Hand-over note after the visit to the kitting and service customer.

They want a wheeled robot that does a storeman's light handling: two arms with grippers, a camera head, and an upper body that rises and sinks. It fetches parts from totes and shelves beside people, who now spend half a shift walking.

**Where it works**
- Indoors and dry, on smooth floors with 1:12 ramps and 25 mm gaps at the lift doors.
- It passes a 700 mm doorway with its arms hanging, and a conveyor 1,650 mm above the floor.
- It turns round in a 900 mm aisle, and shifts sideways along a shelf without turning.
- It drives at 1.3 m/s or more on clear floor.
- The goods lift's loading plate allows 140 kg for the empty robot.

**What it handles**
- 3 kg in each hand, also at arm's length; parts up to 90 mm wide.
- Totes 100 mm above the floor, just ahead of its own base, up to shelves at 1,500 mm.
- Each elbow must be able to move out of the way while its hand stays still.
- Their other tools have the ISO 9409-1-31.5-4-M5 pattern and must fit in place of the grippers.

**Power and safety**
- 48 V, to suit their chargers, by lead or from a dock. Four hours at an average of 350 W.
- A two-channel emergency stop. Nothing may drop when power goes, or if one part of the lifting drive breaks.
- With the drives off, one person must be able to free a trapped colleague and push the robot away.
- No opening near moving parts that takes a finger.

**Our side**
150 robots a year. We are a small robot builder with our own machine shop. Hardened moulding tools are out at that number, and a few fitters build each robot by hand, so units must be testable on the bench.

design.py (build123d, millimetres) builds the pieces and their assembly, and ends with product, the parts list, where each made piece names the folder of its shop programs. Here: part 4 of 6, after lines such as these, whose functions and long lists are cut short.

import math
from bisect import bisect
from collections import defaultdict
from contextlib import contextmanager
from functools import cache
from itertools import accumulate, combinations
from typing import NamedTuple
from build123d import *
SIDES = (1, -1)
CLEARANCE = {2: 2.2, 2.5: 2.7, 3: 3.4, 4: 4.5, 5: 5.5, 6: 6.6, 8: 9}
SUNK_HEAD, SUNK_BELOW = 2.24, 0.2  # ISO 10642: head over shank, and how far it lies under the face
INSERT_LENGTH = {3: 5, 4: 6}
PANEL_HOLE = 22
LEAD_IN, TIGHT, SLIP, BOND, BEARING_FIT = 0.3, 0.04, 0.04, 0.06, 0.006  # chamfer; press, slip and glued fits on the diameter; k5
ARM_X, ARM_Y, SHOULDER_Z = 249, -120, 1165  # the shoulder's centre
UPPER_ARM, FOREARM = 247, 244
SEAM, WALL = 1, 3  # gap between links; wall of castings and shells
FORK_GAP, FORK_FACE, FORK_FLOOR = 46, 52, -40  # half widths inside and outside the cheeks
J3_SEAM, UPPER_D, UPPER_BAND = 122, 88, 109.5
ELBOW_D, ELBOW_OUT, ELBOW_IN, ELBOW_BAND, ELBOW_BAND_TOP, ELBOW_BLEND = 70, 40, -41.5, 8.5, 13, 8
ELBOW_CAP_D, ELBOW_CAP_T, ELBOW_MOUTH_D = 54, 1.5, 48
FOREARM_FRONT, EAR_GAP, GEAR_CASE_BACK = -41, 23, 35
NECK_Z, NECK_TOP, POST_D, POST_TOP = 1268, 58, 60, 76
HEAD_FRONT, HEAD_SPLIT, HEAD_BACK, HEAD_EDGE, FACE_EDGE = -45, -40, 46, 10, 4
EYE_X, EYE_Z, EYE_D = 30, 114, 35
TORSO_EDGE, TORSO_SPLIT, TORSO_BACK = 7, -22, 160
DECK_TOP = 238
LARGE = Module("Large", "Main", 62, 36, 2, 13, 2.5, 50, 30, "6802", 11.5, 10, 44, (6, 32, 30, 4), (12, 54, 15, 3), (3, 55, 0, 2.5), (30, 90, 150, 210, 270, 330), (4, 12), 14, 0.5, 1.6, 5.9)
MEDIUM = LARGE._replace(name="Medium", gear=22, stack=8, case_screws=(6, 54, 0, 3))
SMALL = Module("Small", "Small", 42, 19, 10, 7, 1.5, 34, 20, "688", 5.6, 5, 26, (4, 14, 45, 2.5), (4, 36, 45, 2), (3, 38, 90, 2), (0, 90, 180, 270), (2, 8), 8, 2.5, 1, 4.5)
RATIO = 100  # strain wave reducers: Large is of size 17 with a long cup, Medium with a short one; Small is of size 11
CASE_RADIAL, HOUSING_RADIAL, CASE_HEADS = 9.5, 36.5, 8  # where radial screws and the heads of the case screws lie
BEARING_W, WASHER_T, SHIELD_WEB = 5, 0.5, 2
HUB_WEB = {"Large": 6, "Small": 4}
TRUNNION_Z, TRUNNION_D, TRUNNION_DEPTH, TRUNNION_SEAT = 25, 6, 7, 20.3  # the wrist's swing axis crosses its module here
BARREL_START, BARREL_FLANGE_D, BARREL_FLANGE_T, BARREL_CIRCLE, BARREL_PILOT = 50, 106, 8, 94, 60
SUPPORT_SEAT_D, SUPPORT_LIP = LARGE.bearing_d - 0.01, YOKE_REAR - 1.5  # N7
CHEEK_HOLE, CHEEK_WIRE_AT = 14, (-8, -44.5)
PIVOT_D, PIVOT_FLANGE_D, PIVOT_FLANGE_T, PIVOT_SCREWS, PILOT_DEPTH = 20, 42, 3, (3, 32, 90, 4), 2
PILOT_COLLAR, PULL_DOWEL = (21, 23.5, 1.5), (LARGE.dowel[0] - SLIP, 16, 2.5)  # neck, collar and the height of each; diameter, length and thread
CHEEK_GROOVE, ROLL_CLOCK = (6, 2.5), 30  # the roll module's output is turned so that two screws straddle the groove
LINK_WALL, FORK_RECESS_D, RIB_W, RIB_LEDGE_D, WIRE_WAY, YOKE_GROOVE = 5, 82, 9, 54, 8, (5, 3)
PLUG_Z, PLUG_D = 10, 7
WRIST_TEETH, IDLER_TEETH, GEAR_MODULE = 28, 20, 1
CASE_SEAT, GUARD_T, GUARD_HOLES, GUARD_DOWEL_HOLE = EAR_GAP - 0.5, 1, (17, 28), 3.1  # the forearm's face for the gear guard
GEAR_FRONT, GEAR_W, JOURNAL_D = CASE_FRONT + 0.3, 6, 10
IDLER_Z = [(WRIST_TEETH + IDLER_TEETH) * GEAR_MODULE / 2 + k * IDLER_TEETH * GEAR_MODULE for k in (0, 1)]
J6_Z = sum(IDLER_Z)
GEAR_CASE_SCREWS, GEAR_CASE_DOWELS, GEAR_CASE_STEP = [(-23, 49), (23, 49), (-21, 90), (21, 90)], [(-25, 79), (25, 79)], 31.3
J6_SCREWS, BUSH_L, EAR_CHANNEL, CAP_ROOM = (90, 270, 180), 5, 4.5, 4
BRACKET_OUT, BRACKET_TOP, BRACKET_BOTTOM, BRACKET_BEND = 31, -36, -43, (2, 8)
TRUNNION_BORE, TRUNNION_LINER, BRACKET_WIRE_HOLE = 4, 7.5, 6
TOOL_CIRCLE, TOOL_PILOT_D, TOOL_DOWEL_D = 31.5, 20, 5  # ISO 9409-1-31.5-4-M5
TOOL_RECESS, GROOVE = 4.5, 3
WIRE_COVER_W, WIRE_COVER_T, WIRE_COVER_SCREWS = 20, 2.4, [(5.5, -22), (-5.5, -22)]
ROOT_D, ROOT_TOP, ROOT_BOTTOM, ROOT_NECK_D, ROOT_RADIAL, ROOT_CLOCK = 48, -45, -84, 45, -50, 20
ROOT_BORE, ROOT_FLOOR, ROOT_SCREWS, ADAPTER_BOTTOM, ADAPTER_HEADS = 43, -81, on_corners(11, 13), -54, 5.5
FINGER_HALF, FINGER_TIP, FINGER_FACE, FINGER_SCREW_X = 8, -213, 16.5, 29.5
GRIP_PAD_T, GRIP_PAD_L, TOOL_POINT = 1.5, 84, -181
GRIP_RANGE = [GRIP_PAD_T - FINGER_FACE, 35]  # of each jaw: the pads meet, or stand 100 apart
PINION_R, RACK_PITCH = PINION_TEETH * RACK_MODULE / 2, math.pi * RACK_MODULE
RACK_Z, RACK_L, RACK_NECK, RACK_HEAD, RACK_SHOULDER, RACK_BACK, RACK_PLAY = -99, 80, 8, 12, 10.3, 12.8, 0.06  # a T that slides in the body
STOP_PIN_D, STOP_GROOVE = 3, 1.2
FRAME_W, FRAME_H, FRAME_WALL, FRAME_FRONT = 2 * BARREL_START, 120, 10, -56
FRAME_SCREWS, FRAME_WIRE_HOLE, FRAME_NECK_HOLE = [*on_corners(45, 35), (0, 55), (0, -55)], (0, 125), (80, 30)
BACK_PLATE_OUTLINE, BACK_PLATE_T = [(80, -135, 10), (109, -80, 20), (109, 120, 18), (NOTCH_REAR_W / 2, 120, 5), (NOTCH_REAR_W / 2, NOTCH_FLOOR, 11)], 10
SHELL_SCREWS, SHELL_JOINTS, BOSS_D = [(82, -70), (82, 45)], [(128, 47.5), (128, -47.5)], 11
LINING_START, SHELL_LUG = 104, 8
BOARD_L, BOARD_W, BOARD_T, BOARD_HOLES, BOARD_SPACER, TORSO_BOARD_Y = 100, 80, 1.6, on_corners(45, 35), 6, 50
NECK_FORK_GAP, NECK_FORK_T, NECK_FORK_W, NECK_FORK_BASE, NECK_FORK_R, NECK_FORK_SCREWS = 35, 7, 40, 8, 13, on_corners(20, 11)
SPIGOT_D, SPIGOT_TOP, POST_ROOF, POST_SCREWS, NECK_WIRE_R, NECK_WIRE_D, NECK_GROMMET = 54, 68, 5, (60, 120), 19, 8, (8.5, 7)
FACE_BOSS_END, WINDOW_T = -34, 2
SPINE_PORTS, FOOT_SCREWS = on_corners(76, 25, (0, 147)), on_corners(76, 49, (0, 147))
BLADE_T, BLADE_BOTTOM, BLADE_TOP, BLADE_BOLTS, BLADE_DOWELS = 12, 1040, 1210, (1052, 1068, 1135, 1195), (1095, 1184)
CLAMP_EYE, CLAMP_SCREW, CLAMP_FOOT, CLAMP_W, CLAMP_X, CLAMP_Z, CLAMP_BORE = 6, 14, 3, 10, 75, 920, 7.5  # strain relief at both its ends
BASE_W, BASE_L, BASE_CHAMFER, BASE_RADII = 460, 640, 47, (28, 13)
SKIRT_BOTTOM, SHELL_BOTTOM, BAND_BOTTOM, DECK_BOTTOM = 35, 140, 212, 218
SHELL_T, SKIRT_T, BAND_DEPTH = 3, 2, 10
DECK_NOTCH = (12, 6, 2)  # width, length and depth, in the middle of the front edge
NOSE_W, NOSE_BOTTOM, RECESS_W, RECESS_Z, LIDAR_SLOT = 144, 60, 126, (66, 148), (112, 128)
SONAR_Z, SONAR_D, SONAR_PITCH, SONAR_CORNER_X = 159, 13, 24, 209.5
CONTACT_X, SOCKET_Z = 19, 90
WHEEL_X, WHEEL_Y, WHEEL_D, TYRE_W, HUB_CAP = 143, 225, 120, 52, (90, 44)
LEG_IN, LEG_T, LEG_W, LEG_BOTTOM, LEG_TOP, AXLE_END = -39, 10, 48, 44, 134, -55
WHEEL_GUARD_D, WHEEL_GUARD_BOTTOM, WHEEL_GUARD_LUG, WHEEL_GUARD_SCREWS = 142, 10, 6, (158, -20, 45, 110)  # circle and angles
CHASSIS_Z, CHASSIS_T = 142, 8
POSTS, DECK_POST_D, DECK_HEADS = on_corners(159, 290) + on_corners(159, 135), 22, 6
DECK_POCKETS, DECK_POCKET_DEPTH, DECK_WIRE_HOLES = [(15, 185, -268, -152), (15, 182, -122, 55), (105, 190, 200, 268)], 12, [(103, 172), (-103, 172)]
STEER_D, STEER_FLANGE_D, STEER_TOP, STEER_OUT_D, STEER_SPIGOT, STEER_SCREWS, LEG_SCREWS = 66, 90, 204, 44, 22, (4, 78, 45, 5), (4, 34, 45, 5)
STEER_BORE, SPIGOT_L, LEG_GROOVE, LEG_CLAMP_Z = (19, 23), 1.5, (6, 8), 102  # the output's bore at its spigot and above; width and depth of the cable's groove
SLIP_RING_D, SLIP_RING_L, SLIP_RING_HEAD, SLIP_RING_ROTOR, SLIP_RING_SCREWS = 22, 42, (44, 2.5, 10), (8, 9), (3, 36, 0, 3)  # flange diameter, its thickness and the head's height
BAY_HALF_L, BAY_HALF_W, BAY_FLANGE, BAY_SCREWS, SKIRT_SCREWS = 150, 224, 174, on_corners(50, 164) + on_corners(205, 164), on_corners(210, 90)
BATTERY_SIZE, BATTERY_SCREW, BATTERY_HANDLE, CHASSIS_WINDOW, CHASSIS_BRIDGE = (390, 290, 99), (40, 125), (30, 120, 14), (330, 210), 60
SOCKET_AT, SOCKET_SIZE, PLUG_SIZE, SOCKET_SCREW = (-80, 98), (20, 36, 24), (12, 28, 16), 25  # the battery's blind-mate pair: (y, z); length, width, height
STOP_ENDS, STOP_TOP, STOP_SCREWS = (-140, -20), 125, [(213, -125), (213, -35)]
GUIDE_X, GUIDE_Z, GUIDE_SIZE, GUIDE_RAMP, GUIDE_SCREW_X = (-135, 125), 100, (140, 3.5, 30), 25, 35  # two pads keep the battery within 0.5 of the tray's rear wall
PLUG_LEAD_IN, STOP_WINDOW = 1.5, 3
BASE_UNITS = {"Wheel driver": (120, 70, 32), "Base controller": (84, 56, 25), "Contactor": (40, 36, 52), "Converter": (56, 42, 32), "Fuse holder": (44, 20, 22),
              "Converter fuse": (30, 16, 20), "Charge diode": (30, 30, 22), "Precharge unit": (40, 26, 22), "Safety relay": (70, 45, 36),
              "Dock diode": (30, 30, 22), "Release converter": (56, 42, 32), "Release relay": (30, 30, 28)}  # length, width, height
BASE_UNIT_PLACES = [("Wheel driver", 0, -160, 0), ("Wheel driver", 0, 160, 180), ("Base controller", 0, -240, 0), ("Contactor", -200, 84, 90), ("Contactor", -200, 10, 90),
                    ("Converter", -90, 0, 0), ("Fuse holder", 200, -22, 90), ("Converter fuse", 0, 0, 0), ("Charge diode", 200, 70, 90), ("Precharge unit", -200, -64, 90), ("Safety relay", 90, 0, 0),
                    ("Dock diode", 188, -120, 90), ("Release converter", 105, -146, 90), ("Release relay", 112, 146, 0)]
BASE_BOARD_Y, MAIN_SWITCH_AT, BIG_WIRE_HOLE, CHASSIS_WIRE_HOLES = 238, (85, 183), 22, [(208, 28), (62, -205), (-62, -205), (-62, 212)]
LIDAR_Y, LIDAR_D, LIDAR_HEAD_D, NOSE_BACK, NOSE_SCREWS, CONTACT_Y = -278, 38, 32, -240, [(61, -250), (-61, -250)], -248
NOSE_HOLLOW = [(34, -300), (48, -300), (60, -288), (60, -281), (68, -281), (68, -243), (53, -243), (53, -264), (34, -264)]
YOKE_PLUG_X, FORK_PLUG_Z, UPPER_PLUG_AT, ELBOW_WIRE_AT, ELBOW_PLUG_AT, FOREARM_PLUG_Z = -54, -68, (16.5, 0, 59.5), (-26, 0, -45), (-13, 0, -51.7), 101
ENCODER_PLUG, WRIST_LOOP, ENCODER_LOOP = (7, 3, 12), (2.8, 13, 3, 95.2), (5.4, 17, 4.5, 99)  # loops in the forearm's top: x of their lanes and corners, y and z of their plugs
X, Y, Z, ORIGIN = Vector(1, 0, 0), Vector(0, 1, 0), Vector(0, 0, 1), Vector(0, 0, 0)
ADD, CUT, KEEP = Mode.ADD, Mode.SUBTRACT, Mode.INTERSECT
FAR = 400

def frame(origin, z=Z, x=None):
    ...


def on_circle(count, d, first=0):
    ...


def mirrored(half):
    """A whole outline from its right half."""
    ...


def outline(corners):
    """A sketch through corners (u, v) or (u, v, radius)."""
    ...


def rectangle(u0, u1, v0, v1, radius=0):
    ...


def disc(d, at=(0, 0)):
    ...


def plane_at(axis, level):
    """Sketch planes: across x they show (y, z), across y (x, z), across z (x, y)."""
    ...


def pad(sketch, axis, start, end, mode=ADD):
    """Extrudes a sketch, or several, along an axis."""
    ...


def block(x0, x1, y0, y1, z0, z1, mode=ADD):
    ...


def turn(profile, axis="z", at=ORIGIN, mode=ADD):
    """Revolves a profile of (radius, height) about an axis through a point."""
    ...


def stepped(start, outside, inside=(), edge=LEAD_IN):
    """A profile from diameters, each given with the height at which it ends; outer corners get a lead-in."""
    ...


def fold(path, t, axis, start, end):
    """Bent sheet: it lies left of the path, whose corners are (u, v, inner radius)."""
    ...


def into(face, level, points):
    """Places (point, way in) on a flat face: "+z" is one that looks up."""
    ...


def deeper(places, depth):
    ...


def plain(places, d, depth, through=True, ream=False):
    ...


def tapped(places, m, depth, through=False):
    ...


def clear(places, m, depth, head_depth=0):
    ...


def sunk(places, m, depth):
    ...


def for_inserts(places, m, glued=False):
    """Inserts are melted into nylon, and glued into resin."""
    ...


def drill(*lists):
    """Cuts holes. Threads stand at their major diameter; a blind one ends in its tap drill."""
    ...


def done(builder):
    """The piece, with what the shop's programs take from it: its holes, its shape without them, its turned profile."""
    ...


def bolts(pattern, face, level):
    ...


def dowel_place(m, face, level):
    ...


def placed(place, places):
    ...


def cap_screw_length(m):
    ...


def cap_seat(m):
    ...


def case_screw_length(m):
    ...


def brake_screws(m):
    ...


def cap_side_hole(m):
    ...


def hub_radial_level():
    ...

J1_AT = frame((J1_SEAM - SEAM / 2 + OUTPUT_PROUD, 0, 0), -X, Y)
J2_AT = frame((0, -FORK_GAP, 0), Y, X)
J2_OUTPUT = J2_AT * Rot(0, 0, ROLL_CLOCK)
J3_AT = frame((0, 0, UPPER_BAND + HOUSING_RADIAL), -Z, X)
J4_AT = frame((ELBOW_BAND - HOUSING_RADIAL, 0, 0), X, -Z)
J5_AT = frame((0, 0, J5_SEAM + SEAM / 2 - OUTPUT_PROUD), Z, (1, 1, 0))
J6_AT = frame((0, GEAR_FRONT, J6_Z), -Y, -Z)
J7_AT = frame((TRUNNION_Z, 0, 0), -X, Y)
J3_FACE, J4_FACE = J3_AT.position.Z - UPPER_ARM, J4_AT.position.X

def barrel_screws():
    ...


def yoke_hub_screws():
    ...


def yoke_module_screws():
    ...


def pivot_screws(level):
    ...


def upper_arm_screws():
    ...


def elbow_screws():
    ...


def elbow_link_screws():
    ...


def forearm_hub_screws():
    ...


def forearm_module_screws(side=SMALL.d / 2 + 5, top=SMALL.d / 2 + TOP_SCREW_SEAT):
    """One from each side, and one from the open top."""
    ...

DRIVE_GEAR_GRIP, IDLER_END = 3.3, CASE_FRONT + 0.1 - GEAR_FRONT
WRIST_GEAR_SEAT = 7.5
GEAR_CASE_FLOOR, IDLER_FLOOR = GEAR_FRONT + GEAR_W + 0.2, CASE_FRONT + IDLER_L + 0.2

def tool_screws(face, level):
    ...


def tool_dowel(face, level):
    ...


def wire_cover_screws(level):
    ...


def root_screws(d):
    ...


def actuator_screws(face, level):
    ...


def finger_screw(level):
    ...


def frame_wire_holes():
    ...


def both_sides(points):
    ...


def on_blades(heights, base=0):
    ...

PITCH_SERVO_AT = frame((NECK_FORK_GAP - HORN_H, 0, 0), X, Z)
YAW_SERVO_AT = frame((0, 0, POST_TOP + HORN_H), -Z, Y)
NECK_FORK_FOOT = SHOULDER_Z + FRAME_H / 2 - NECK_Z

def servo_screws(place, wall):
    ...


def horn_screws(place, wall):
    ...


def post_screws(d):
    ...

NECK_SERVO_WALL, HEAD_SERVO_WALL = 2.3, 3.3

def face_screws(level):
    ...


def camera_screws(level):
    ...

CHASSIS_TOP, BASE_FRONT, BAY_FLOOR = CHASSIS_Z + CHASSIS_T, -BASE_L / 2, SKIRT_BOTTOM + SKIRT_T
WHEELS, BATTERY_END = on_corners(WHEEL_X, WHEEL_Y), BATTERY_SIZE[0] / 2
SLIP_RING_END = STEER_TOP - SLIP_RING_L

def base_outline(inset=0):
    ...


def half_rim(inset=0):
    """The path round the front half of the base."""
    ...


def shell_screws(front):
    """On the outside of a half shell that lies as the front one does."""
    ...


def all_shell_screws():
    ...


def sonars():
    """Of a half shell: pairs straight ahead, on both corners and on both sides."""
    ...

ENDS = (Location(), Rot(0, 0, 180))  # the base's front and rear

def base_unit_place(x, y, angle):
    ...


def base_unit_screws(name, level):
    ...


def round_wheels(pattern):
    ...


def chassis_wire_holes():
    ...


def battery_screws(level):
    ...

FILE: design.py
@cache
def make_chassis():
    with BuildPart() as p:
        top, (length, width) = lambda points: into("+z", CHASSIS_TOP, points), CHASSIS_WINDOW
        through = lambda places, m: tapped(places, m, CHASSIS_T, through=True)
        pad(base_outline(SHELL_T), "z", CHASSIS_Z, CHASSIS_TOP)
        pad([*(end * rectangle(-length / 2, length / 2, CHASSIS_BRIDGE / 2, width / 2, 20) for end in ENDS), rectangle(-NOSE_W / 2, NOSE_W / 2, -FAR, LIDAR_Y, 5),
             *(disc(STEER_OUT_D + 6, at) for at in WHEELS), *(disc(d, at) for points, d in chassis_wire_holes() for at in points)], "z", CHASSIS_Z, CHASSIS_TOP, CUT)
        drill(through(top(POSTS), 8), through(top(round_wheels(STEER_SCREWS)), 5), through(top(BAY_SCREWS), 6),
              through([at for place in wheel_guard_places() for at in placed(place, wheel_guard_screws(CHASSIS_Z))], 4),
              through([at for name, *where in BASE_UNIT_PLACES for at in placed(base_unit_place(*where), base_unit_screws(name, 0))], 4),
              through(top([(u, BASE_BOARD_Y + v) for u, v in BOARD_HOLES]), 3), clear(top(NOSE_SCREWS), 4, CHASSIS_T), through(placed(ENDS[1], lidar_screws(CHASSIS_Z)), 3),
              tapped(deeper(all_shell_screws(), SHELL_T), 3, 8))
    return done(p)


@cache
def make_deck():
    with BuildPart() as p:
        top, t = lambda points: into("+z", DECK_TOP, points), DECK_TOP - DECK_BOTTOM
        pad(base_outline(), "z", DECK_BOTTOM, DECK_TOP)
        pad([rectangle(side * x0, side * x1, y0, y1, 14) for x0, x1, y0, y1 in DECK_POCKETS for side in SIDES], "z", DECK_BOTTOM, DECK_BOTTOM + DECK_POCKET_DEPTH, CUT)
        pad(Pos(0, -BASE_L / 2) * rectangle(-DECK_NOTCH[0] / 2, DECK_NOTCH[0] / 2, -DECK_NOTCH[1], DECK_NOTCH[1], 3), "z", DECK_TOP - DECK_NOTCH[2], DECK_TOP, CUT)
        drill(clear(top(POSTS), 8, t, DECK_HEADS), tapped(top(FOOT_SCREWS), 8, t, through=True), plain(top(DECK_WIRE_HOLES), BIG_WIRE_HOLE, t))
    return done(p)


@cache
def make_deck_post():
    with BuildPart() as p:
        turn(stepped(CHASSIS_TOP, [(DECK_POST_D, DECK_BOTTOM)], [(CLEARANCE[8], DECK_BOTTOM)], edge=0.5))
    return done(p)


@cache
def make_base_shell(front):
    with BuildPart() as p:
        fold(half_rim(), SHELL_T, "z", NOSE_BOTTOM if front else SHELL_BOTTOM, BAND_BOTTOM)
        if front:
            pad([outline([(side * NOSE_W / 2, 0), (side * NOSE_W / 2, SHELL_BOTTOM, 8), (side * FAR, SHELL_BOTTOM), (side * FAR, 0)]) for side in SIDES], "y", -FAR, FAR, CUT)
            pad(rectangle(-RECESS_W / 2, RECESS_W / 2, *RECESS_Z, 3), "y", -FAR, 0, CUT)
        else:
            pad(disc(PANEL_HOLE + 0.3, (-MAIN_SWITCH_AT[0], MAIN_SWITCH_AT[1])), "y", -FAR, 0, CUT)
        drill(sunk(shell_screws(front), 3, SHELL_T), plain(sonars(), SONAR_D, SHELL_T))
    return done(p)


@cache
def make_light_band(leds=False):
    """Half of the orange band under the deck, or the LED strip inside it."""
    with BuildPart() as p:
        outer, inner, high = (BAND_DEPTH, BAND_DEPTH + 1.5, 5) if leds else (0, BAND_DEPTH, DECK_BOTTOM - BAND_BOTTOM)
        pad(((base_outline(outer) - base_outline(inner)) & rectangle(-FAR, FAR, -FAR, -0.3)).face(), "z", BAND_BOTTOM, BAND_BOTTOM + high)
    return done(p)


@cache
def make_battery_tray():
    with BuildPart() as p:
        t, top = SHELL_T, CHASSIS_Z - SHELL_T
        fold([(-BAY_FLANGE, top), (-BAY_HALF_L, top, t), (-BAY_HALF_L, BAY_FLOOR, t), (BAY_HALF_L, BAY_FLOOR, t), (BAY_HALF_L, top, t), (BAY_FLANGE, top)], t, "x", -BAY_HALF_W, BAY_HALF_W)
        drill(clear(into("-z", top, BAY_SCREWS), 6, t), tapped(into("-z", BAY_FLOOR, SKIRT_SCREWS), 3, t, through=True), clear(battery_screws(BAY_HALF_L), 6, t),
              sunk(into("-z", BAY_FLOOR, STOP_SCREWS), 4, t), tapped([at for place in guide_places() for at in placed(place, guide_screws(0))], 3, t, through=True))
    return done(p)


def guide_places():
    return [Pos(x, SHELL_T - BAY_HALF_L, GUIDE_Z) for x in GUIDE_X]


def guide_screws(level):
    return into("+y", level, both_sides([(GUIDE_SCREW_X, 0)]))


@cache
def make_battery_guide():
    """Its ramp meets the battery on its way in."""
    with BuildPart() as p:
        length, t, height = GUIDE_SIZE
        pad(outline([(-length / 2, 0), (length / 2, 0), (length / 2, t, 1), (GUIDE_RAMP - length / 2, t), (-length / 2, 1)]), "z", -height / 2, height / 2)
        drill(sunk(guide_screws(t), 3, t))
    return done(p)


def socket_face(size, grow=0):
    (y, z), width, height = SOCKET_AT, size[1] / 2 + grow, size[2] / 2 + grow
    return rectangle(y - width, y + width, z - height, z + height, 3 + grow)


def plug_taper(start, grow):
    """The lead-in on the plug's nose, and at the socket's mouth."""
    return Solid.extrude_taper(plane_at("x", start) * socket_face(PLUG_SIZE, grow), X * PLUG_LEAD_IN, 45)


def socket_screws(level):
    return into("+x", BATTERY_END + level, [(SOCKET_AT[0] + side * SOCKET_SCREW, SOCKET_AT[1]) for side in SIDES])


@cache
def make_battery_stop():
    """The battery comes home against it, with its plug in the socket and its threads behind the tray's holes."""
    with BuildPart() as p:
        t, floor = SHELL_T, BAY_FLOOR + SHELL_T
        fold([(BATTERY_END, STOP_TOP), (BATTERY_END, floor, t), (BAY_HALF_W, floor)], t, "y", *STOP_ENDS)
        pad(socket_face(PLUG_SIZE, STOP_WINDOW), "x", BATTERY_END, BATTERY_END + t, CUT)
        drill(tapped(into("+z", floor + t, STOP_SCREWS), 4, t, through=True), clear(into("+z", floor + t, SKIRT_SCREWS[1:2]), 4, t), tapped(socket_screws(t), 4, t, through=True))
    return done(p)


@cache
def make_battery_socket():
    """Its insert floats by a millimetre, which is not drawn"""
    with BuildPart() as p:
        start, (y, z) = BATTERY_END + SHELL_T, SOCKET_AT
        pad(socket_face(SOCKET_SIZE), "x", start, start + SOCKET_SIZE[0])
        pad(rectangle(y - SOCKET_SCREW - 6, y + SOCKET_SCREW + 6, z - 6, z + 6, 3), "x", start, start + 3.5)
        pad(socket_face(PLUG_SIZE, 0.1), "x", start, BATTERY_END + PLUG_SIZE[0] + 1, CUT)
        add(plug_taper(start, 0.1 + PLUG_LEAD_IN), mode=CUT)
        drill(clear(socket_screws(SHELL_T + 3.5), 4, 3.5))
    return done(p)


@cache
def make_skirt(socket):
    with BuildPart() as p:
        fold([(BASE_W / 2 - 30, SKIRT_BOTTOM), (BASE_W / 2, SKIRT_BOTTOM, SKIRT_T), (BASE_W / 2, SHELL_BOTTOM - 0.5)], SKIRT_T, "y", -BAY_HALF_L, BAY_HALF_L)
        if socket:
            pad(disc(PANEL_HOLE + 0.3, (0, SOCKET_Z)), "x", 0, FAR, CUT)
        drill(clear(into("-z", SKIRT_BOTTOM, SKIRT_SCREWS[:2]), 3, SKIRT_T))
    return done(p)


@cache
def make_battery():
    """It is drawn out by its handle, behind the plain skirt; no lead crosses its way."""
    with BuildPart() as p:
        (length, width, height), rear, floor = BATTERY_SIZE, BAY_HALF_L - SHELL_T, BAY_FLOOR + SHELL_T
        pad(rectangle(rear - width, rear, floor, floor + height, 5), "x", -length / 2, length / 2)
        chamfer(p.faces().sort_by(Axis.X)[-1].edges(), 2)
        pad(socket_face(PLUG_SIZE), "x", BATTERY_END, BATTERY_END + PLUG_SIZE[0] - PLUG_LEAD_IN)
        add(plug_taper(BATTERY_END + PLUG_SIZE[0] - PLUG_LEAD_IN, 0))
        reach, span, high = BATTERY_HANDLE
        loop = lambda inset: rectangle(inset - BATTERY_END - reach, 20 - BATTERY_END, inset - span / 2, span / 2 - inset, 12 - inset)
        pad(loop(0) - loop(6), "z", floor + (height - high) / 2, floor + (height + high) / 2)
        drill(tapped(battery_screws(rear), 6, 11))
    return done(p)


@cache
def make_base_unit(name):
    """A cased unit on a flange, with its terminals on top."""
    with BuildPart() as p:
        length, width, height = BASE_UNITS[name]
        pad(rectangle(-length / 2 - 11, length / 2 + 11, -8, 8, 3), "z", 0, 3)
        pad(rectangle(-length / 2, length / 2, -width / 2, width / 2, 15 if name == "Contactor" else 3), "z", 0, height - 5)
        pad([rectangle(u - 5, u + 5, -5, 5) for u in (-length / 4, length / 4)], "z", height - 5, height)
        drill(clear(base_unit_screws(name, 3), 4, 3))
    return done(p)


def lidar_screws(level):
    return into("-z", level, both_sides([(LIDAR_D / 2 + 7, LIDAR_Y)]))


LIDAR_SEAT = LIDAR_SLOT[0] - 20


def contacts():
    return into("-z", NOSE_BOTTOM, both_sides([(CONTACT_X, CONTACT_Y)]))


@cache
def make_lidar_housing():
    """A recess with a faceted hood over the lidar's slot and a rounded pedestal under it."""
    with BuildPart() as pedestal:
        front, half, (floor, roof) = BASE_FRONT + SHELL_T, RECESS_W / 2, RECESS_Z
        pad(outline(mirrored([(36, front + 1, 22), (half + 1, front + 27), (half + 1, NOSE_BACK - 5)])), "z", floor - 1, LIDAR_SLOT[0])
        pad(outline([(front - 1, floor - 2), (front + 13, floor - 2), (front - 1, floor + 36)]), "x", -FAR, FAR, CUT)
    with BuildPart() as p:
        pad(rectangle(1 - NOSE_W / 2, NOSE_W / 2 - 1, front, NOSE_BACK, 2), "z", NOSE_BOTTOM, CHASSIS_Z)
        pad(rectangle(1 - NOSE_W / 2, NOSE_W / 2 - 1, front, LIDAR_Y - 3, 3), "z", CHASSIS_Z - 1, CHASSIS_TOP + 1)
        block(-half, half, -FAR, LIDAR_Y - 6, floor, roof, CUT)
        block(-half, half, -FAR, LIDAR_Y + 20, *LIDAR_SLOT, CUT)
        add(pedestal.part)
        loft([plane_at("z", z) * rectangle(-w, w, y, LIDAR_Y - 5) for z, w, y in ((LIDAR_SLOT[1], 34, front + 12), (roof + 0.5, half + 1, front + 0.5))], ruled=True)
        pad(rectangle(-LIDAR_D / 2 - 12, LIDAR_D / 2 + 12, LIDAR_Y - LIDAR_D / 2 - 1, LIDAR_Y + LIDAR_D / 2 + 1, 8), "z", 0, LIDAR_SEAT, CUT)
        turn(stepped(0, [(LIDAR_D + 0.6, LIDAR_SLOT[0] - 3), (LIDAR_HEAD_D + 1, LIDAR_SLOT[0] + 1)], edge=0), at=Y * LIDAR_Y, mode=CUT)
        block(-50, 50, LIDAR_Y + LIDAR_D / 2 - 2, FAR, NOSE_BOTTOM + 6, LIDAR_SEAT, CUT)
        block(-50, 50, LIDAR_Y + 23, FAR, LIDAR_SEAT - 1, CHASSIS_Z + 1, CUT)
        pad([outline([(side * x, y, 1.5) for x, y in NOSE_HOLLOW]) for side in SIDES], "z", 0, LIDAR_SLOT[0] - WALL, CUT)
        block(-50, 50, LIDAR_Y - 1, FAR, LIDAR_SLOT[1] + WALL, FAR, CUT)
        drill(for_inserts(into("+z", CHASSIS_Z, NOSE_SCREWS), 4, glued=True), for_inserts(lidar_screws(LIDAR_SEAT), 3, glued=True), plain(contacts(), 6, 6))
    return done(p)


@cache
def make_lidar():
    with BuildPart() as p:
        turn(stepped(LIDAR_SEAT - 2, [(LIDAR_D, LIDAR_SLOT[0] - 3.5), (LIDAR_HEAD_D, LIDAR_SLOT[1] - 0.5)]), at=Y * LIDAR_Y)
        pad(rectangle(-LIDAR_D / 2 - 11, LIDAR_D / 2 + 11, LIDAR_Y - 5, LIDAR_Y + 5, 3), "z", LIDAR_SEAT - 2, LIDAR_SEAT)
        drill(clear(lidar_screws(LIDAR_SEAT - 2), 3, 2))
    return done(p)


@cache
def make_stud(head_d, head_h, d, length):
    """Ultrasonic heads and docking contacts."""
    with BuildPart() as p:
        turn([(0, -length), (d / 2 - 0.5, -length), (d / 2, 1 - length), (d / 2, 0), (head_d / 2, 0), (head_d / 2 - 0.12 * head_h, head_h, 0.3 * head_h), (0, head_h)])
    return done(p)

@cache
def make_steering(output):
    """A hollow-shaft actuator about its axis; its output reaches down through the chassis."""
    with BuildPart() as p:
        (lower, upper), shaft = STEER_BORE, STEER_BORE[1] + 4
        if output:
            turn(stepped(LEG_TOP - SPIGOT_L, [(STEER_SPIGOT - SLIP, LEG_TOP), (STEER_OUT_D, CHASSIS_TOP + 2), (STEER_OUT_D + 4, CHASSIS_TOP + 10), (shaft, STEER_TOP - 0.5)],
                         [(lower, SLIP_RING_END - SLIP_RING_ROTOR[1]), (SLIP_RING_ROTOR[0] + 0.2, SLIP_RING_END - 2), (upper, STEER_TOP - 0.5)], edge=0))
            drill(tapped(bolts(LEG_SCREWS, "-z", LEG_TOP), 5, 13))
        else:
            turn(stepped(CHASSIS_Z + 2, [(STEER_OUT_D + 5.8, CHASSIS_TOP), (STEER_FLANGE_D, CHASSIS_TOP + 6), (STEER_D, STEER_TOP)],
                         [(STEER_OUT_D + 0.05, CHASSIS_TOP + 1.97), (STEER_OUT_D + 4.05, CHASSIS_TOP + 10.03), (shaft + 0.2, STEER_TOP)], edge=0))
            drill(clear(bolts(STEER_SCREWS, "+z", CHASSIS_TOP + 6), 5, 6), tapped(bolts(SLIP_RING_SCREWS, "+z", STEER_TOP), 3, 7))
    return done(p)


@cache
def make_slip_ring(rotor):
    """A capsule in the actuator's hollow shaft, so that no cable twists. A bead of silicone couples its rotor to the output; the fixed leads leave its head on the -x side."""
    with BuildPart() as p:
        (flange_d, t, head), (d, length) = SLIP_RING_HEAD, SLIP_RING_ROTOR
        if rotor:
            turn(stepped(SLIP_RING_END - length, [(d, SLIP_RING_END + 2), (d + 6, STEER_TOP - 2)], edge=0))
        else:
            turn(stepped(SLIP_RING_END, [(SLIP_RING_D, STEER_TOP), (flange_d, STEER_TOP + t), (SLIP_RING_D, STEER_TOP + head)],
                         [(d + 0.05, SLIP_RING_END + 1.97), (d + 6.05, STEER_TOP - 1.97), (0, STEER_TOP + head)], edge=0))
            drill(clear(bolts(SLIP_RING_SCREWS, "+z", STEER_TOP + t), 3, t))
    return done(p)


def wheel_guard_places():
    """One about each steering axis, turned so that its lugs look outward."""
    return [Pos(x, y) * Rot(0, 0, angle) for (x, y), angle in zip(WHEELS, (0, -90, 90, 180))]


def wheel_guard_screws(level):
    circle, *angles = WHEEL_GUARD_SCREWS
    return into("-z", level, [at for angle in angles for at in on_circle(1, circle, angle)])


@cache
def make_wheel_guard():
    """A drum round all that steers. Its top is cut back on two sides, so that it clears the battery tray's flange at every corner."""
    with BuildPart() as p:
        circle, *angles = WHEEL_GUARD_SCREWS
        start, end, flange = WHEEL_GUARD_D / 2 - 2, circle / 2 + 7, BAY_FLANGE + 2 - WHEEL_Y
        turn(stepped(WHEEL_GUARD_BOTTOM, [(WHEEL_GUARD_D, CHASSIS_Z)], [(WHEEL_GUARD_D - 2 * WALL, CHASSIS_Z)], edge=0))
        pad([Rot(0, 0, angle) * outline([(start, -7), (end, -7, 6.9), (end, 7, 6.9), (start, 7)]) for angle in angles], "z", CHASSIS_Z - WHEEL_GUARD_LUG, CHASSIS_Z)
        block(-FAR, FAR, -FAR, flange, CHASSIS_Z - SHELL_T - 1, FAR, CUT)
        block(-FAR, flange, -FAR, FAR, CHASSIS_Z - SHELL_T - 1, FAR, CUT)
        drill(clear(wheel_guard_screws(CHASSIS_Z - WHEEL_GUARD_LUG), 4, WHEEL_GUARD_LUG))
    return done(p)


def leg_section():
    inner, under = LEG_IN + LEG_T, LEG_TOP - LEG_T
    return [(LEG_IN, LEG_BOTTOM), (inner, LEG_BOTTOM), (inner, under, 3), (LEG_W / 2, under), (LEG_W / 2, LEG_TOP), (LEG_IN, LEG_TOP, 3)]


LEG_HEADS, LEG_GROOVE_END, LEG_CLAMP_AT = 5.5, LEG_TOP - 14, frame((LEG_IN, 0, LEG_CLAMP_Z), -X, Y)


def leg_clamp_screw(level):
    return placed(LEG_CLAMP_AT, into("+z", level, [(CLAMP_SCREW, 0)]))


@cache
def make_wheel_leg():
    """The motor's cable lies in a groove on top, whose floor parts it from the tyre."""
    with BuildPart() as p:
        half, depth = LEG_GROOVE[0] / 2, LEG_GROOVE[1]
        pad(outline(leg_section()), "y", -LEG_W / 2, LEG_W / 2)
        pad(rectangle(-5.05, 5.05, WHEEL_D / 2 - 6.1, WHEEL_D / 2 + 6.1, 2.6), "x", LEG_IN, LEG_IN + LEG_T, CUT)  # for the axle's flats
        pad(disc(STEER_SPIGOT), "z", LEG_TOP - SPIGOT_L - 0.5, LEG_TOP, CUT)
        pad(rectangle(-FAR, half, -half, half, half - 0.01), "z", LEG_TOP - depth, LEG_TOP, CUT)
        pad(rectangle(-FAR, LEG_IN + LEG_T - 2, -half, half, half - 0.01), "z", LEG_GROOVE_END, LEG_TOP, CUT)
        drill(clear(bolts(LEG_SCREWS, "-z", LEG_TOP - LEG_T), 5, LEG_T, LEG_HEADS), tapped(leg_clamp_screw(0), 4, LEG_T, through=True))
    return done(p)


@cache
def make_hub_motor(which):
    """About the wheel's centre: the stator on its axle, the rotor with its cap, and the tyre."""
    with BuildPart() as p:
        half, rim, shoulder = TYRE_W / 2, WHEEL_D - 22, LEG_IN + LEG_T
        if which == "stator":
            turn(stepped(AXLE_END, [(12, shoulder), (20, 8 - half), (rim - 14, half - 8), (20, half)], edge=0), "x")
            for side in SIDES:
                block(AXLE_END, shoulder, side * 5, side * 9, -9, 9, CUT)
        elif which == "rotor":
            turn([(10.03, -half - 1), (rim / 2 - 3, -half - 1), (rim / 2, 1 - half), (rim / 2, half), (HUB_CAP[0] / 2 + 2, half + 3), (HUB_CAP[0] / 2, half + 3), (HUB_CAP[0] / 2, HUB_CAP[1], 6), (0, HUB_CAP[1]),
                  (0, half + 0.03), (10.03, half + 0.03), (10.03, half - 7), (rim / 2 - 6.5, half - 7), (rim / 2 - 6.5, 7.97 - half), (10.03, 7.97 - half)], "x")
        else:
            turn([(rim / 2, -half), (WHEEL_D / 2 - 1.5, -half, 3), (WHEEL_D / 2 - 1.5, 6 - half), (WHEEL_D / 2, 8 - half), (WHEEL_D / 2, half - 8), (WHEEL_D / 2 - 1.5, half - 6), (WHEEL_D / 2 - 1.5, half, 3), (rim / 2, half)], "x")
    return done(p)


# ---------------------------------------------------------------- putting it together
PLACES, BODIES, WORLD = defaultdict(list), defaultdict(list), Location()
JOINS, JOINTS, COUPLES, DRIVES, TOOLS, STOPS, CABLES = [], [], [], [], [], [], []
ORDER = [[]]  # the steps of the product, and of each group that is being built aside
SCREW_NAMES = {"ISO4762": "Cap screw", "ISO7380": "Button screw", "ISO10642": "Countersunk screw", "ISO4026": "Set screw"}


def point(place, p):
    return (place * Pos(Vector(p))).position


def way(place, v):
    return point(place, v) - place.position


def copy(name, place, body):
    PLACES[name].append(place)
    BODIES[body].append(f"{name}-{len(PLACES[name])}")
    return BODIES[body][-1]


def step(names, source=None, travel=0, **more):
    ORDER[-1].append({"put": names, **({"from": source, "travel": travel} if source else {}), **more})


def put(name, place, body, source=None, travel=0, join=None, **more):
    """One copy in one step; source is the way it comes from, in its own axes; join is (how, with what)."""
    new = copy(name, place, body)
    step([new], source and way(place, source), travel, **more)
    JOINS.extend([new, other, join[0]] for other in (join[1:] if join else ()))
    return new


def put_unit(parts, place, source=None, travel=0):
    """The parts (name, body) of a bought unit, in one step."""
    names = [copy(name, place, body) for name, body in parts]
    step(names, source and way(place, source), travel)
    return names


def put_row(name, place, places, body, travel, join=None):
    """Screws, pins or inserts at places (point, way in); those that go in the same way share a step."""
    rows = defaultdict(list)
    for p, inward in places:
        rows[tuple(round(c, 6) for c in way(place, -inward))].append(copy(name, place * frame(p, -inward), body))
    for source, names in rows.items():
        step(names, Vector(source), travel)
        JOINS.extend([new, join[1], join[0]] for new in names if join)
    return [new for names in rows.values() for new in names]


def screws(place, places, body, m, length, standard="ISO4762"):
    seats = deeper(places, SUNK_BELOW) if standard == "ISO10642" else places
    return put_row(f"{SCREW_NAMES[standard]} M{m}x{length}", place, seats, body, length + 10)


def inserts(place, places, body, m, host, glued=False):
    put_row(f"Insert M{m}x{INSERT_LENGTH[m]}", place, places, body, 12, ("glue" if glued else "press", host))


def dowels(place, places, body, d, length, host):
    """Dowels that are driven in until their lower ends lie at the places."""
    return put_row(f"Dowel {d}x{length}", place, places, body, length + 12, ("press", host))


def grommets(place, places, body, d, length, host):
    """Rubber liners of cable holes."""
    put_row(f"Grommet {d}x{length}", place, places, body, length + 5, ("press", host))


@contextmanager
def group(name, source, travel, **more):
    ORDER.append([])
    yield
    steps = ORDER.pop()
    ORDER[-1].append({"group": name, "steps": steps})
    step(["@" + name], source, travel, **more)


def put_panel_unit(name, place, body, panel):
    put(name, place, body, Z, 55)
    put("Panel nut", place * Pos(0, 0, -panel - 5), body, -Z, 45)


def joint(name, on, moves, at, axis, span=None, kind="hinge", **more):
    JOINTS.append({"name": name, "type": kind, "on": on, "moves": moves, "at": at, "axis": axis, **({"range": span} if span else {}), **more})


def drive(name, by, rated, peak, speed, brake=False):
    DRIVES.append({"joint": name, "by": by, "rated": rated, "peak": peak, "speed": speed, "brake": brake})


def copies(name, piece):
    return [place * piece for place in PLACES[name]]


def build_module(m, name, place, fixed, output, source, travel, clock=0, housing=None):
    """One joint module as a group. Returns its stator, rotor, wave generator and flexspline."""
    rotor, size, family, turned = f"{name} rotor", m.name, m.family, place * Rot(0, 0, clock)
    common = place * Pos(0, 0, m.housing_end - MEDIUM.housing_end if m is LARGE else 0)
    with group(f"{name} module", source and way(place, source), travel):
        case = put(housing or f"{size} housing", place, fixed)
        stator = put(f"{size} stator", place, fixed, Z, m.end - m.gear, ("glue", case))
        with group(f"{name} shaft", way(place, Z), m.end):
            shaft = put(f"{size} rotor shaft", place, rotor)
            magnets = put(f"{size} rotor", place, rotor, Z, m.end - m.gear, ("glue", shaft))
            for level, side in ((m.front_bearing, -Z), (m.rear_bearing, Z)):
                inner, outer = put_unit([(f"Bearing {m.bearing} inner", rotor), (f"Bearing {m.bearing} outer", fixed)], place * Pos(0, 0, level), side, 25)
                JOINS.append([inner, shaft, "press"])
        put(f"{family} wave washer", common, fixed, Z, 25)
        with group(f"{name} brake", way(place, Z), 30):
            shield, kind = put(f"{family} end shield", common, fixed), "Brake" if m.main else "Small brake"
            coil, lining = put_unit([(kind, fixed), (f"{kind} disc", rotor)], common, Z, 25)
            if m.main:
                screws(place, brake_screws(m), fixed, 3, 6, "ISO10642")
            else:
                JOINS.append([coil, shield, "glue"])
        JOINS.append([lining, shaft, "glue"])
        put(f"{family} motor encoder ring", common, rotor, Z, 10, ("glue", shaft))
        reducer = [copy(f"{size} output bearing", place, fixed), copy(f"{size} circular spline", place, fixed), copy(f"{size} flexspline", turned, output), copy(f"{size} wave generator", place, rotor)]
        step(reducer, way(place, -Z), 20)
        JOINS.append([reducer[3], shaft, "glue"])
        screws(place, bolts(m.case_screws, "-z", CASE_HEADS), fixed, m.case_screws[3], case_screw_length(m))
        tube = put(f"{size} cable tube", place, output, Z, m.end + 5, ("glue", reducer[2]))
        put(f"{family} output encoder ring", common, output, Z, 10, ("glue", tube))
        with group(f"{name} board", way(place, Z), 10):
            board = place * Pos(0, 0, m.board_z)
            put(f"{family} tube bush", board, fixed, -Z, 5, ("press", put(f"{family} drive board", board, fixed)))
        put(f"{family} module cap", common, fixed, Z, 10)
        screws(place, bolts(m.cap_screws, "+z", cap_seat(m)), fixed, m.cap_screws[3], cap_screw_length(m))
    return stator, magnets, reducer[3], reducer[2]


def gear_down(name, follows, place, fixed, parts, sense):
    """The rotor turns 100 times against the output."""
    joint(f"{name} rotor", fixed, f"{name} rotor", place.position, way(place, Z))
    COUPLES.append({"follows": f"{name} rotor", "drive": follows, "ratio": -RATIO * sense, "between": list(parts[2:]), "unit": True})


def put_hub(name, m, place, body):
    grommets(place, into("-z", -HUB_WEB[m.name], [(0, 0)]), body, m.tube_d + 2, HUB_WEB[m.name], put(name, place, body, -Z, 10))


def bolt_output(m, place, body, grip, length, flexspline, standard="ISO4762"):
    dowels(place, dowel_place(m, "-z", m.dowel[1] / 2), body, *m.dowel, flexspline)
    screws(place, bolts(m.out_screws, "-z", -grip), body, m.out_screws[3], length, standard)


def arm_frames(side):
    """Shoulder, elbow and wrist. The arms share their links, turned half round; both forearms face the front."""
    shoulder = Pos(side * ARM_X, ARM_Y, SHOULDER_Z) * Rot(0, 0, 90 - 90 * side)
    return shoulder, shoulder * Pos(0, 0, -UPPER_ARM), Pos(side * ARM_X, ARM_Y, SHOULDER_Z - UPPER_ARM - FOREARM)


def hand_of(side):
    return "left" if side > 0 else "right"


def put_band(name, place, level, body):
    put(name, place * Pos(0, 0, level), body, in_place="opened")


def arm_joint(name, on, moves, place, parts, span, m, axis, housed_in=None):
    joint(name, on, moves, place.position, axis, span)
    drive(name, list(parts[:2]), *ARM_RATINGS[m.name], brake=True)
    gear_down(name, name, place, housed_in or on, parts, round(axis.dot(way(place, Z))) * (-1 if housed_in else 1))


ARM_RATINGS = {"Large": (36, 70, 420), "Medium": (20, 37, 420), "Small": (7, 11, 460)}  # N m rated, N m peak, degrees a second


def build_shoulder(side):
    at, arm = arm_frames(side)[0], hand_of(side)
    yoke, j1 = f"{arm} yoke", at * J1_AT
    barrel = frame((0, ARM_Y, SHOULDER_Z), X * side, Y)
    put("Shoulder barrel", barrel, "torso", Z, 15)
    screws(barrel, into("+z", BARREL_START + BARREL_FLANGE_T, on_circle(6, BARREL_CIRCLE)), "torso", 5, 16)
    parts = build_module(LARGE, f"{arm} shoulder pitch", j1, "torso", yoke, -Z, LARGE.end + 10)
    arm_joint(f"{arm} shoulder pitch", "torso", yoke, j1, parts, [-167, 167], LARGE, -X)
    screws(at, barrel_screws(), "torso", 3, 8, "ISO10642")
    put_hub("Shoulder hub", LARGE, j1, yoke)
    bolt_output(LARGE, j1, yoke, HUB_WEB["Large"], 12, parts[3])
    put("Bus plug", at * frame((YOKE_PLUG_X, 0, 0), X, Y), yoke, Z, 20)
    with group(yoke, way(at, X), 45):
        casting = put("Shoulder yoke", at, yoke)
        support = put_unit([("Bearing 6802 inner", f"{arm} fork"), ("Bearing 6802 outer", yoke)], at * frame((0, SUPPORT_LIP - BEARING_W, 0), Y), -Z, LARGE.end + 10)
        JOINS.append([support[1], casting, "press"])
        parts = build_module(LARGE, f"{arm} shoulder roll", at * J2_AT, yoke, f"{arm} fork", -Z, LARGE.end + 10, clock=ROLL_CLOCK)
        screws(at, yoke_module_screws(), yoke, 3, 10, "ISO10642")
    arm_joint(f"{arm} shoulder roll", yoke, f"{arm} fork", at * J2_AT, parts, [-4, 183], LARGE, -Y * side)
    screws(at, yoke_hub_screws(), yoke, 3, 8, "ISO10642")
    put_band("Shoulder band", at * J1_AT * Rot(0, 0, 180), CASE_RADIAL, "torso")
    put_band("Shoulder band", at * J1_AT * Rot(0, 0, 180), hub_radial_level(), yoke)
    return parts[3]


def build_arm(side, roll_output):
    (shoulder, elbow, wrist), arm = arm_frames(side), hand_of(side)
    fork, upper, lower, forearm = f"{arm} fork", f"{arm} upper arm", f"{arm} elbow link", f"{arm} forearm"
    with group(upper, -Z, 90):
        casting = put("Upper arm", elbow, upper)
        step([copy("Bus plug", elbow * frame(UPPER_PLUG_AT, (10, 0, -7), Y), upper)], Z, 80)
        twist = build_module(MEDIUM, f"{arm} arm twist", elbow * J3_AT, upper, fork, -Z, 60)
        screws(elbow, upper_arm_screws(), upper, 3, 16, "ISO10642")
        bend = build_module(MEDIUM, f"{arm} elbow", elbow * J4_AT, upper, lower, -Z, 90)
        screws(elbow, elbow_screws(), upper, 3, 8, "ISO10642")
        cheeks = put("Shoulder fork", shoulder, fork, Z, 40)
        bolt_output(MEDIUM, elbow * J3_AT, fork, LINK_WALL, 12, twist[3])
        grommets(shoulder, into("+z", J3_FACE + LINK_WALL, [(0, 0)]), fork, CHEEK_HOLE, LINK_WALL, cheeks)
        grommets(shoulder, into("-y", -FORK_FACE, [CHEEK_WIRE_AT]), fork, WIRE_WAY, 8, cheeks)
        put("Bus plug", shoulder * Pos(0, 0, FORK_PLUG_Z), fork, Z, 120)
    arm_joint(f"{arm} arm twist", fork, upper, elbow * J3_AT, twist, [-154, 154], MEDIUM, Z * side, housed_in=upper)
    arm_joint(f"{arm} elbow", upper, lower, elbow * J4_AT, bend, [-117, 117], MEDIUM, -X)
    grommets(shoulder, into("-y", -FORK_FACE - 2 * PILOT_COLLAR[2], [(0, 0)]), fork, CHEEK_HOLE, LINK_WALL, put("Shoulder pilot", shoulder * J2_AT, fork, -Z, 20, ("press", cheeks)))
    put("Shoulder pivot", shoulder * frame(ORIGIN, Y, X) * Rot(0, 0, 180), fork, Z, 20)
    pin, = put_row("Pull dowel", shoulder * J2_OUTPUT, dowel_place(LARGE, "-z", LARGE.dowel[1] / 2), fork, PULL_DOWEL[1] + 12, ("glue", roll_output))
    JOINS.append([pin, cheeks, "glue"])  # medium-strength retaining compound takes up the play in both holes, and lets go under the puller
    screws(shoulder * J2_OUTPUT, bolts(LARGE.out_screws, "-z", FORK_GAP - FORK_FACE), fork, 4, 12, "ISO7380")
    screws(shoulder, pivot_screws(FORK_FACE + PIVOT_FLANGE_T), fork, 4, 8, "ISO7380")
    put("Drive side pad", shoulder, fork, -Y, 15, ("glue", cheeks))  # the caps are held by adhesive tape, and come off for service
    put("Pivot side pad", shoulder, fork, Y, 15, ("glue", cheeks))
    put_band("Upper arm band", Pos(wrist.position + Z * FOREARM), UPPER_BAND, upper)
    put("Elbow band", elbow, upper, join=("glue", casting), in_place="opened")
    put("Elbow cap", elbow * frame((ELBOW_OUT - ELBOW_CAP_T, 0, 0), X), upper, Z, 10, ("glue", casting))
    casting = put("Elbow link", elbow, lower, -X, 85)
    bolt_output(MEDIUM, elbow * J4_AT, lower, LINK_WALL, 12, bend[3], "ISO7380")
    put("Elbow cap", elbow * frame((ELBOW_IN + ELBOW_CAP_T, 0, 0), -X), lower, Z, 10, ("glue", casting))
    j5 = elbow * J5_AT
    step([copy("Bus plug", elbow * frame(ELBOW_PLUG_AT, (2, 0, -1), Y), lower)], path=[list(way(elbow, X * 13)), [0, 0, -90]])
    parts = build_module(SMALL, f"{arm} forearm twist", j5, lower, forearm, -Z, SMALL.end + 10)
    arm_joint(f"{arm} forearm twist", lower, forearm, j5, parts, [-154, 154], SMALL, Z * side)
    screws(elbow, elbow_link_screws(), lower, 3, 16, "ISO10642")
    put_hub("Forearm hub", SMALL, j5, forearm)
    bolt_output(SMALL, j5, forearm, HUB_WEB["Small"], 10, parts[3])
    with group(forearm, -Z, 25):
        bend = build_wrist(side)
    screws(wrist, forearm_hub_screws(), forearm, 3, 8, "ISO10642")
    for level, body in ((CASE_RADIAL, lower), (hub_radial_level(), forearm)):
        put_band("Forearm band", Pos(j5.position), level, body)
    build_tool_flange(wrist * Rot(0, 0, 90 - 90 * side), f"{arm} hand", bend[3])
    build_gripper(wrist * Rot(0, 0, 90 - 90 * side), arm)


def build_wrist(side):
    at, arm = arm_frames(side)[2], hand_of(side)
    forearm, wrist, pinion, swing = f"{arm} forearm", f"{arm} wrist", f"{arm} wrist pinion", f"{arm} wrist swing"
    gear_at = lambda z, angle=0: at * frame((0, GEAR_FRONT, z), Y, X) * Rot(0, 0, angle)
    casting = put("Forearm", at, forearm)
    put("Trunnion bush", at * frame((0, -EAR_GAP, 0), -Y), forearm, -Z, 10, ("press", casting))
    put("Plug", at * frame((0, -GEAR_CASE_BACK, PLUG_Z), -Y), forearm, Z, 10, ("press", casting))
    put("Swing encoder head", at, forearm, Y, 10, ("glue", casting))
    j7 = at * Rot(0, 90 - 90 * side, 0) * J7_AT
    with group(wrist, Y, 70):
        bend = build_module(SMALL, f"{arm} wrist bend", j7, wrist, f"{arm} hand", None, 0, clock=90 - 90 * side, housing="Wrist housing")
        housing, cap = (f"{name}-{len(PLACES[name])}" for name in ("Wrist housing", "Small module cap"))
        pivot = j7 * frame((0, 0, TRUNNION_Z), -X, Z)
        trunnion = put("Trunnion", pivot, wrist, Z, 15, ("press", housing))
        put("Swing encoder ring", at, wrist, -Y, 12, ("glue", trunnion))
        put("Trunnion liner", pivot * Pos(0, 0, EAR_GAP + BUSH_L), wrist, Z, 12, ("glue", trunnion))
        put("Plug", j7 * frame((-SMALL.d / 2, 0, cap_side_hole(SMALL)), -X), wrist, Z, 10, ("glue", cap))
        put("Plug", j7 * Pos(0, 0, SMALL.end), wrist, Z, 10, ("press", cap))
    # The wrist's wires are drawn up through the empty seat; the swing module follows, and all three plugs are closed in the forearm's open top
    j6, half_tooth = at * J6_AT, 180 / WRIST_TEETH
    parts = build_module(SMALL, swing, j6, forearm, pinion, -Z, SMALL.end + 15, clock=half_tooth)
    for places, length in zip(forearm_module_screws(), (10, 16)):
        screws(at, places, forearm, 3, length)
    for name, (*_, y, z) in (("Wrist plug", WRIST_LOOP), ("Encoder plug", ENCODER_LOOP)):
        put(name, at * frame((0, y, z), X, Y), forearm, Y, 30)
    put("Wrist plug", at * frame((0, -11.5, FOREARM_PLUG_Z), Y, X), forearm, -Y, 30)
    dowels(at, into("+y", CASE_SEAT - 6, GEAR_CASE_DOWELS), forearm, 3, 12, casting)
    put("Gear guard", at, forearm, Y, 15)
    wheel = put("Wrist gear", gear_at(0), wrist, Z, 15, ("glue", housing))  # retaining compound takes the play out of the tongue
    screws(gear_at(0), into("+z", WRIST_GEAR_SEAT - 2, [(0, 0)]), wrist, 3, 16)
    gears = [put("Drive gear", j6 * Rot(0, 0, half_tooth) * Rot(180, 0, 0), pinion, Z, 10)]
    bolt_output(SMALL, j6 * Rot(0, 0, half_tooth), pinion, DRIVE_GEAR_GRIP, 10, parts[3])
    with group(f"{arm} gear case", Y, 20):
        case = put("Gear case", at, forearm)
        put("Journal bush", at * frame((0, GEAR_CASE_FLOOR, 0), Y), forearm, Z, 10, ("press", case))
        for k in (1, 0):
            idler, place = f"{arm} idler {k + 1}", gear_at(IDLER_Z[k], 180 / IDLER_TEETH * (1 - k))
            put("Idler pin", gear_at(IDLER_Z[k]), forearm, Z, 15, ("press", case))
            with group(idler, -Y, 12):
                gears.append(put("Idler gear", place, idler))
                put("Needle bearing", place, idler, Z, 10, ("press", gears[-1]))
    screws(at, into("+y", GEAR_CASE_BACK - 3.3, GEAR_CASE_SCREWS), forearm, 3, 16)
    joint(swing, forearm, wrist, at.position, Y, [-91, 91])
    drive(swing, list(parts[:2]), 6.2, 9.8, ARM_RATINGS["Small"][2], brake=True)
    train = [(swing, wheel, WRIST_TEETH, 0), *((f"{arm} idler {k + 1}", gears[2 - k], IDLER_TEETH, IDLER_Z[k]) for k in (0, 1)), (pinion, gears[0], WRIST_TEETH, J6_Z)]
    for (driver, first, teeth, _), (name, second, count, z) in zip(train, train[1:]):
        joint(name, forearm, name, point(at, Z * z), Y)
        COUPLES.append({"follows": name, "drive": driver, "ratio": -teeth / count, "between": [second, first]})
    gear_down(swing, pinion, j6, forearm, parts, -1)
    arm_joint(f"{arm} wrist bend", wrist, f"{arm} hand", j7, bend, [-91, 91], SMALL, -X)
    return bend


def build_tool_flange(at, hand, output):
    with group(hand, way(at, X), 15):
        bracket = put("Tool bracket", at, hand)
        grommets(at, into("+x", BRACKET_OUT - GROOVE, [(0, 0)]), hand, BRACKET_WIRE_HOLE, BRACKET_OUT - GROOVE - TRUNNION_Z, bracket)
        dowels(at, tool_dowel("-z", BRACKET_TOP), hand, TOOL_DOWEL_D, 10, bracket)
    bolt_output(SMALL, at * J7_AT, hand, DRIVE_GEAR_GRIP, 10, output)
    put("Wire cover", at, hand, X, 15)
    screws(at, wire_cover_screws(WIRE_COVER_T), hand, 3, 6, "ISO10642")
    with group(f"{hand} adapter", -Z, 10):
        put("Tool socket", at, hand, -Z, 15, ("glue", put("Tool adapter", at, hand)))
    screws(at, tool_screws("-z", ADAPTER_BOTTOM + ADAPTER_HEADS), hand, 5, 12)


def build_gripper(at, arm):
    hand, pinion, jaws, racks = f"{arm} hand", f"{arm} grip pinion", [f"{arm} grip", f"{arm} second jaw"], []
    with group(f"{arm} gripper", -Z, 20):
        for k, jaw in enumerate(jaws):
            place = at * Rot(0, 0, 180 * k)
            with group(f"{jaw} half", way(place, Y) if k else None, 20):
                body = put("Gripper body", place, hand)
                with group(jaw, way(place, X), RACK_L + 5):
                    racks.append(put("Rack", place, jaw))
                    put("Finger pad", place * frame((FINGER_FACE, 0, FINGER_TIP), -X, Z), jaw, Z, 5, ("glue", put("Finger", place, jaw, -Y, 10)))
                    screws(place, finger_screw(RACK_BACK), jaw, 4, 16, "ISO10642")
                pin, = dowels(place, into("+y", RACK_BACK - STOP_GROOVE + 0.2, [(0, RACK_Z)]), hand, STOP_PIN_D, 6, body)
            joint(jaw, hand, jaw, point(place, (0, RACK_SHOULDER, RACK_Z)), way(place, X), None if k else GRIP_RANGE, "slide")
            STOPS.extend({"joint": jaw, "at": end, "between": [racks[0], pin]} for end in GRIP_RANGE if not k)
        put("Gripper root", at, hand, Z, 15)
        screws(at, into("+z", ROOT_FLOOR, ROOT_SCREWS), hand, 3, 8, "ISO10642")
        with group(f"{arm} grip drive", Z, 65):
            unit = put_unit([("Gripper actuator", hand), ("Gripper shaft", pinion)], at)
            wheel = put("Gripper pinion", at * Pos(0, 0, RACK_Z - RACK_NECK / 2), pinion, -Z, 15, ("glue", unit[1]))
        screws(at, actuator_screws("-z", ROOT_BOTTOM), hand, 3, 8)
    screws(at, root_screws(ROOT_D), hand, 3, 6, "ISO10642")
    joint(pinion, hand, pinion, point(at, Z * RACK_Z), -Z)
    COUPLES.append({"follows": pinion, "drive": jaws[0], "ratio": math.degrees(1 / PINION_R), "between": [wheel, racks[0]]})
    COUPLES.append({"follows": jaws[1], "drive": pinion, "ratio": math.radians(PINION_R), "between": [racks[1], wheel]})
    # 1.25 N m on the pinion is 250 N; the guides leave 75 N at each pad, which holds 3 kg at a friction of 0.4 twice over. The brake keeps the grip without power
    drive(jaws[0], unit, 150, 210, 60, brake=True)
    TOOLS.append({"on": body, "at": point(at, Z * TOOL_POINT), "payload_kg": 3})


TORSO_AT, NECK_AT = Pos(0, ARM_Y, SHOULDER_Z), Pos(0, ARM_Y, NECK_Z)
TORSO_BOARD_AT = TORSO_AT * frame((0, TORSO_BOARD_Y, -FRAME_H / 2 - BOARD_SPACER), -Z, Y)


def put_board(place, body):
    put_row("Board spacer", place, into("+z", -BOARD_SPACER, BOARD_HOLES), body, 10)
    put("Distribution board", place, body, Z, 10)
    screws(place, into("+z", BOARD_T, BOARD_HOLES), body, 3, 12)


def build_torso():
    """Returns the outputs of both shoulder roll modules."""
    with group("torso", -Y, 25):
        tube = put("Shoulder frame", TORSO_AT, "torso")
        for places, d in frame_wire_holes():
            grommets(TORSO_AT, places, "torso", d, FRAME_WALL, tube)
        put_board(TORSO_BOARD_AT, "torso")
        outputs = [build_shoulder(side) for side in SIDES]
        fork = put("Neck fork", NECK_AT, "torso", Z, 10)
        screws(NECK_AT, into("+z", NECK_FORK_FOOT + NECK_FORK_BASE, NECK_FORK_SCREWS), "torso", 5, 16, "ISO10642")
        build_neck(fork)
        with group("back", Y, 200):
            put("Back plate", TORSO_AT, "torso")
            for side in SIDES:
                with group(f"{hand_of(side)} flank", -Y, 15):
                    shell = put(f"{hand_of(side).capitalize()} flank", TORSO_AT, "torso")
                    inserts(TORSO_AT, into("+y", TORSO_BACK, [(side * x, z) for x, z in SHELL_SCREWS]), "torso", 4, shell, glued=True)
            screws(TORSO_AT, into("+y", TORSO_BACK + BACK_PLATE_T, both_sides(SHELL_SCREWS)), "torso", 4, 16)
        screws(TORSO_AT, into("+y", TORSO_BACK + BACK_PLATE_T, FRAME_SCREWS), "torso", 6, 20)
    screws(TORSO_AT, into("-y", TORSO_BACK, on_blades(BLADE_BOLTS, SHOULDER_Z)), "torso", 6, 40)
    with group("chest", -Y, 70):
        inserts(TORSO_AT, into("+y", TORSO_SPLIT, both_sides(SHELL_JOINTS)), "torso", 3, put("Chest", TORSO_AT, "torso"), glued=True)
    screws(TORSO_AT, into("+y", TORSO_SPLIT + SHELL_LUG, both_sides(SHELL_JOINTS)), "torso", 3, 12)
    return outputs


def build_neck(fork):
    with group("neck", Z, 60):
        neck = put("Neck", NECK_AT, "neck")
        inserts(NECK_AT, post_screws(SPIGOT_D - 0.3), "neck", 3, neck)
        put("Journal bush", NECK_AT * frame((1.2 - NECK_FORK_GAP, 0, 0), X), "neck", -Z, 10, ("glue", neck))
        servo = [copy("Neck servo", NECK_AT * PITCH_SERVO_AT, "neck"), copy("Servo horn", NECK_AT * PITCH_SERVO_AT, "torso")]
        step(servo, path=[[-15, 0, 0], [0, 0, 90]])
        screws(NECK_AT, servo_screws(PITCH_SERVO_AT, NECK_SERVO_WALL), "neck", 2.5, 6)
    screws(NECK_AT, horn_screws(PITCH_SERVO_AT, NECK_FORK_T), "torso", 2.5, 12)
    put("Neck pivot", NECK_AT * frame(ORIGIN, -X), "torso", Z, 20, ("press", fork))
    joint("neck pitch", "torso", "neck", NECK_AT.position, X, [-60, 60])
    drive("neck pitch", servo, 2, 4, 330)

def build_head():
    with group("head", Z, 20):
        put("Head shell", NECK_AT, "head")
        servo = [copy("Neck servo", NECK_AT * YAW_SERVO_AT, "head"), copy("Servo horn", NECK_AT * YAW_SERVO_AT, "neck")]
        step(servo, path=[[0, 0, 10], [0, -100, 0]])
        screws(NECK_AT, servo_screws(YAW_SERVO_AT, HEAD_SERVO_WALL), "head", 2.5, 8)
        put("Neck grommet", NECK_AT * Pos(0, -NECK_WIRE_R, POST_TOP - POST_ROOF), "neck", -Z, 25, ("glue", put("Neck post", NECK_AT, "neck", -Z, 10)))
        screws(NECK_AT, horn_screws(YAW_SERVO_AT, POST_ROOF), "neck", 2.5, 10)
        with group("face", -Y, 25):
            face, glass = put("Face", NECK_AT, "head"), NECK_AT * frame((0, HEAD_FRONT + WINDOW_T, 0), -Y, X)
            inserts(NECK_AT, face_screws(FACE_BOSS_END) + camera_screws(FACE_BOSS_END), "head", 3, face, glued=True)
            for name, place in (("Visor", glass), ("Brow window", glass), *(("Eye window", glass * Pos(side * EYE_X, EYE_Z)) for side in SIDES)):
                put(name, place, "head", Z, 8, ("glue", face))
            put("Stereo camera", NECK_AT, "head", Y, 15)
            put("Depth camera", NECK_AT, "head", Y, 15)
            screws(NECK_AT, camera_screws(FACE_BOSS_END + 2), "head", 3, 6)
        put_row("Cap screw M3x10", NECK_AT, face_screws(FACE_BOSS_END + 6), "head", 90)
    screws(NECK_AT, post_screws(POST_D), "neck", 3, 8, "ISO10642")
    joint("neck yaw", "neck", "head", point(NECK_AT, Z * POST_TOP), Z, [-80, 80])
    drive("neck yaw", servo, 2, 4, 330)
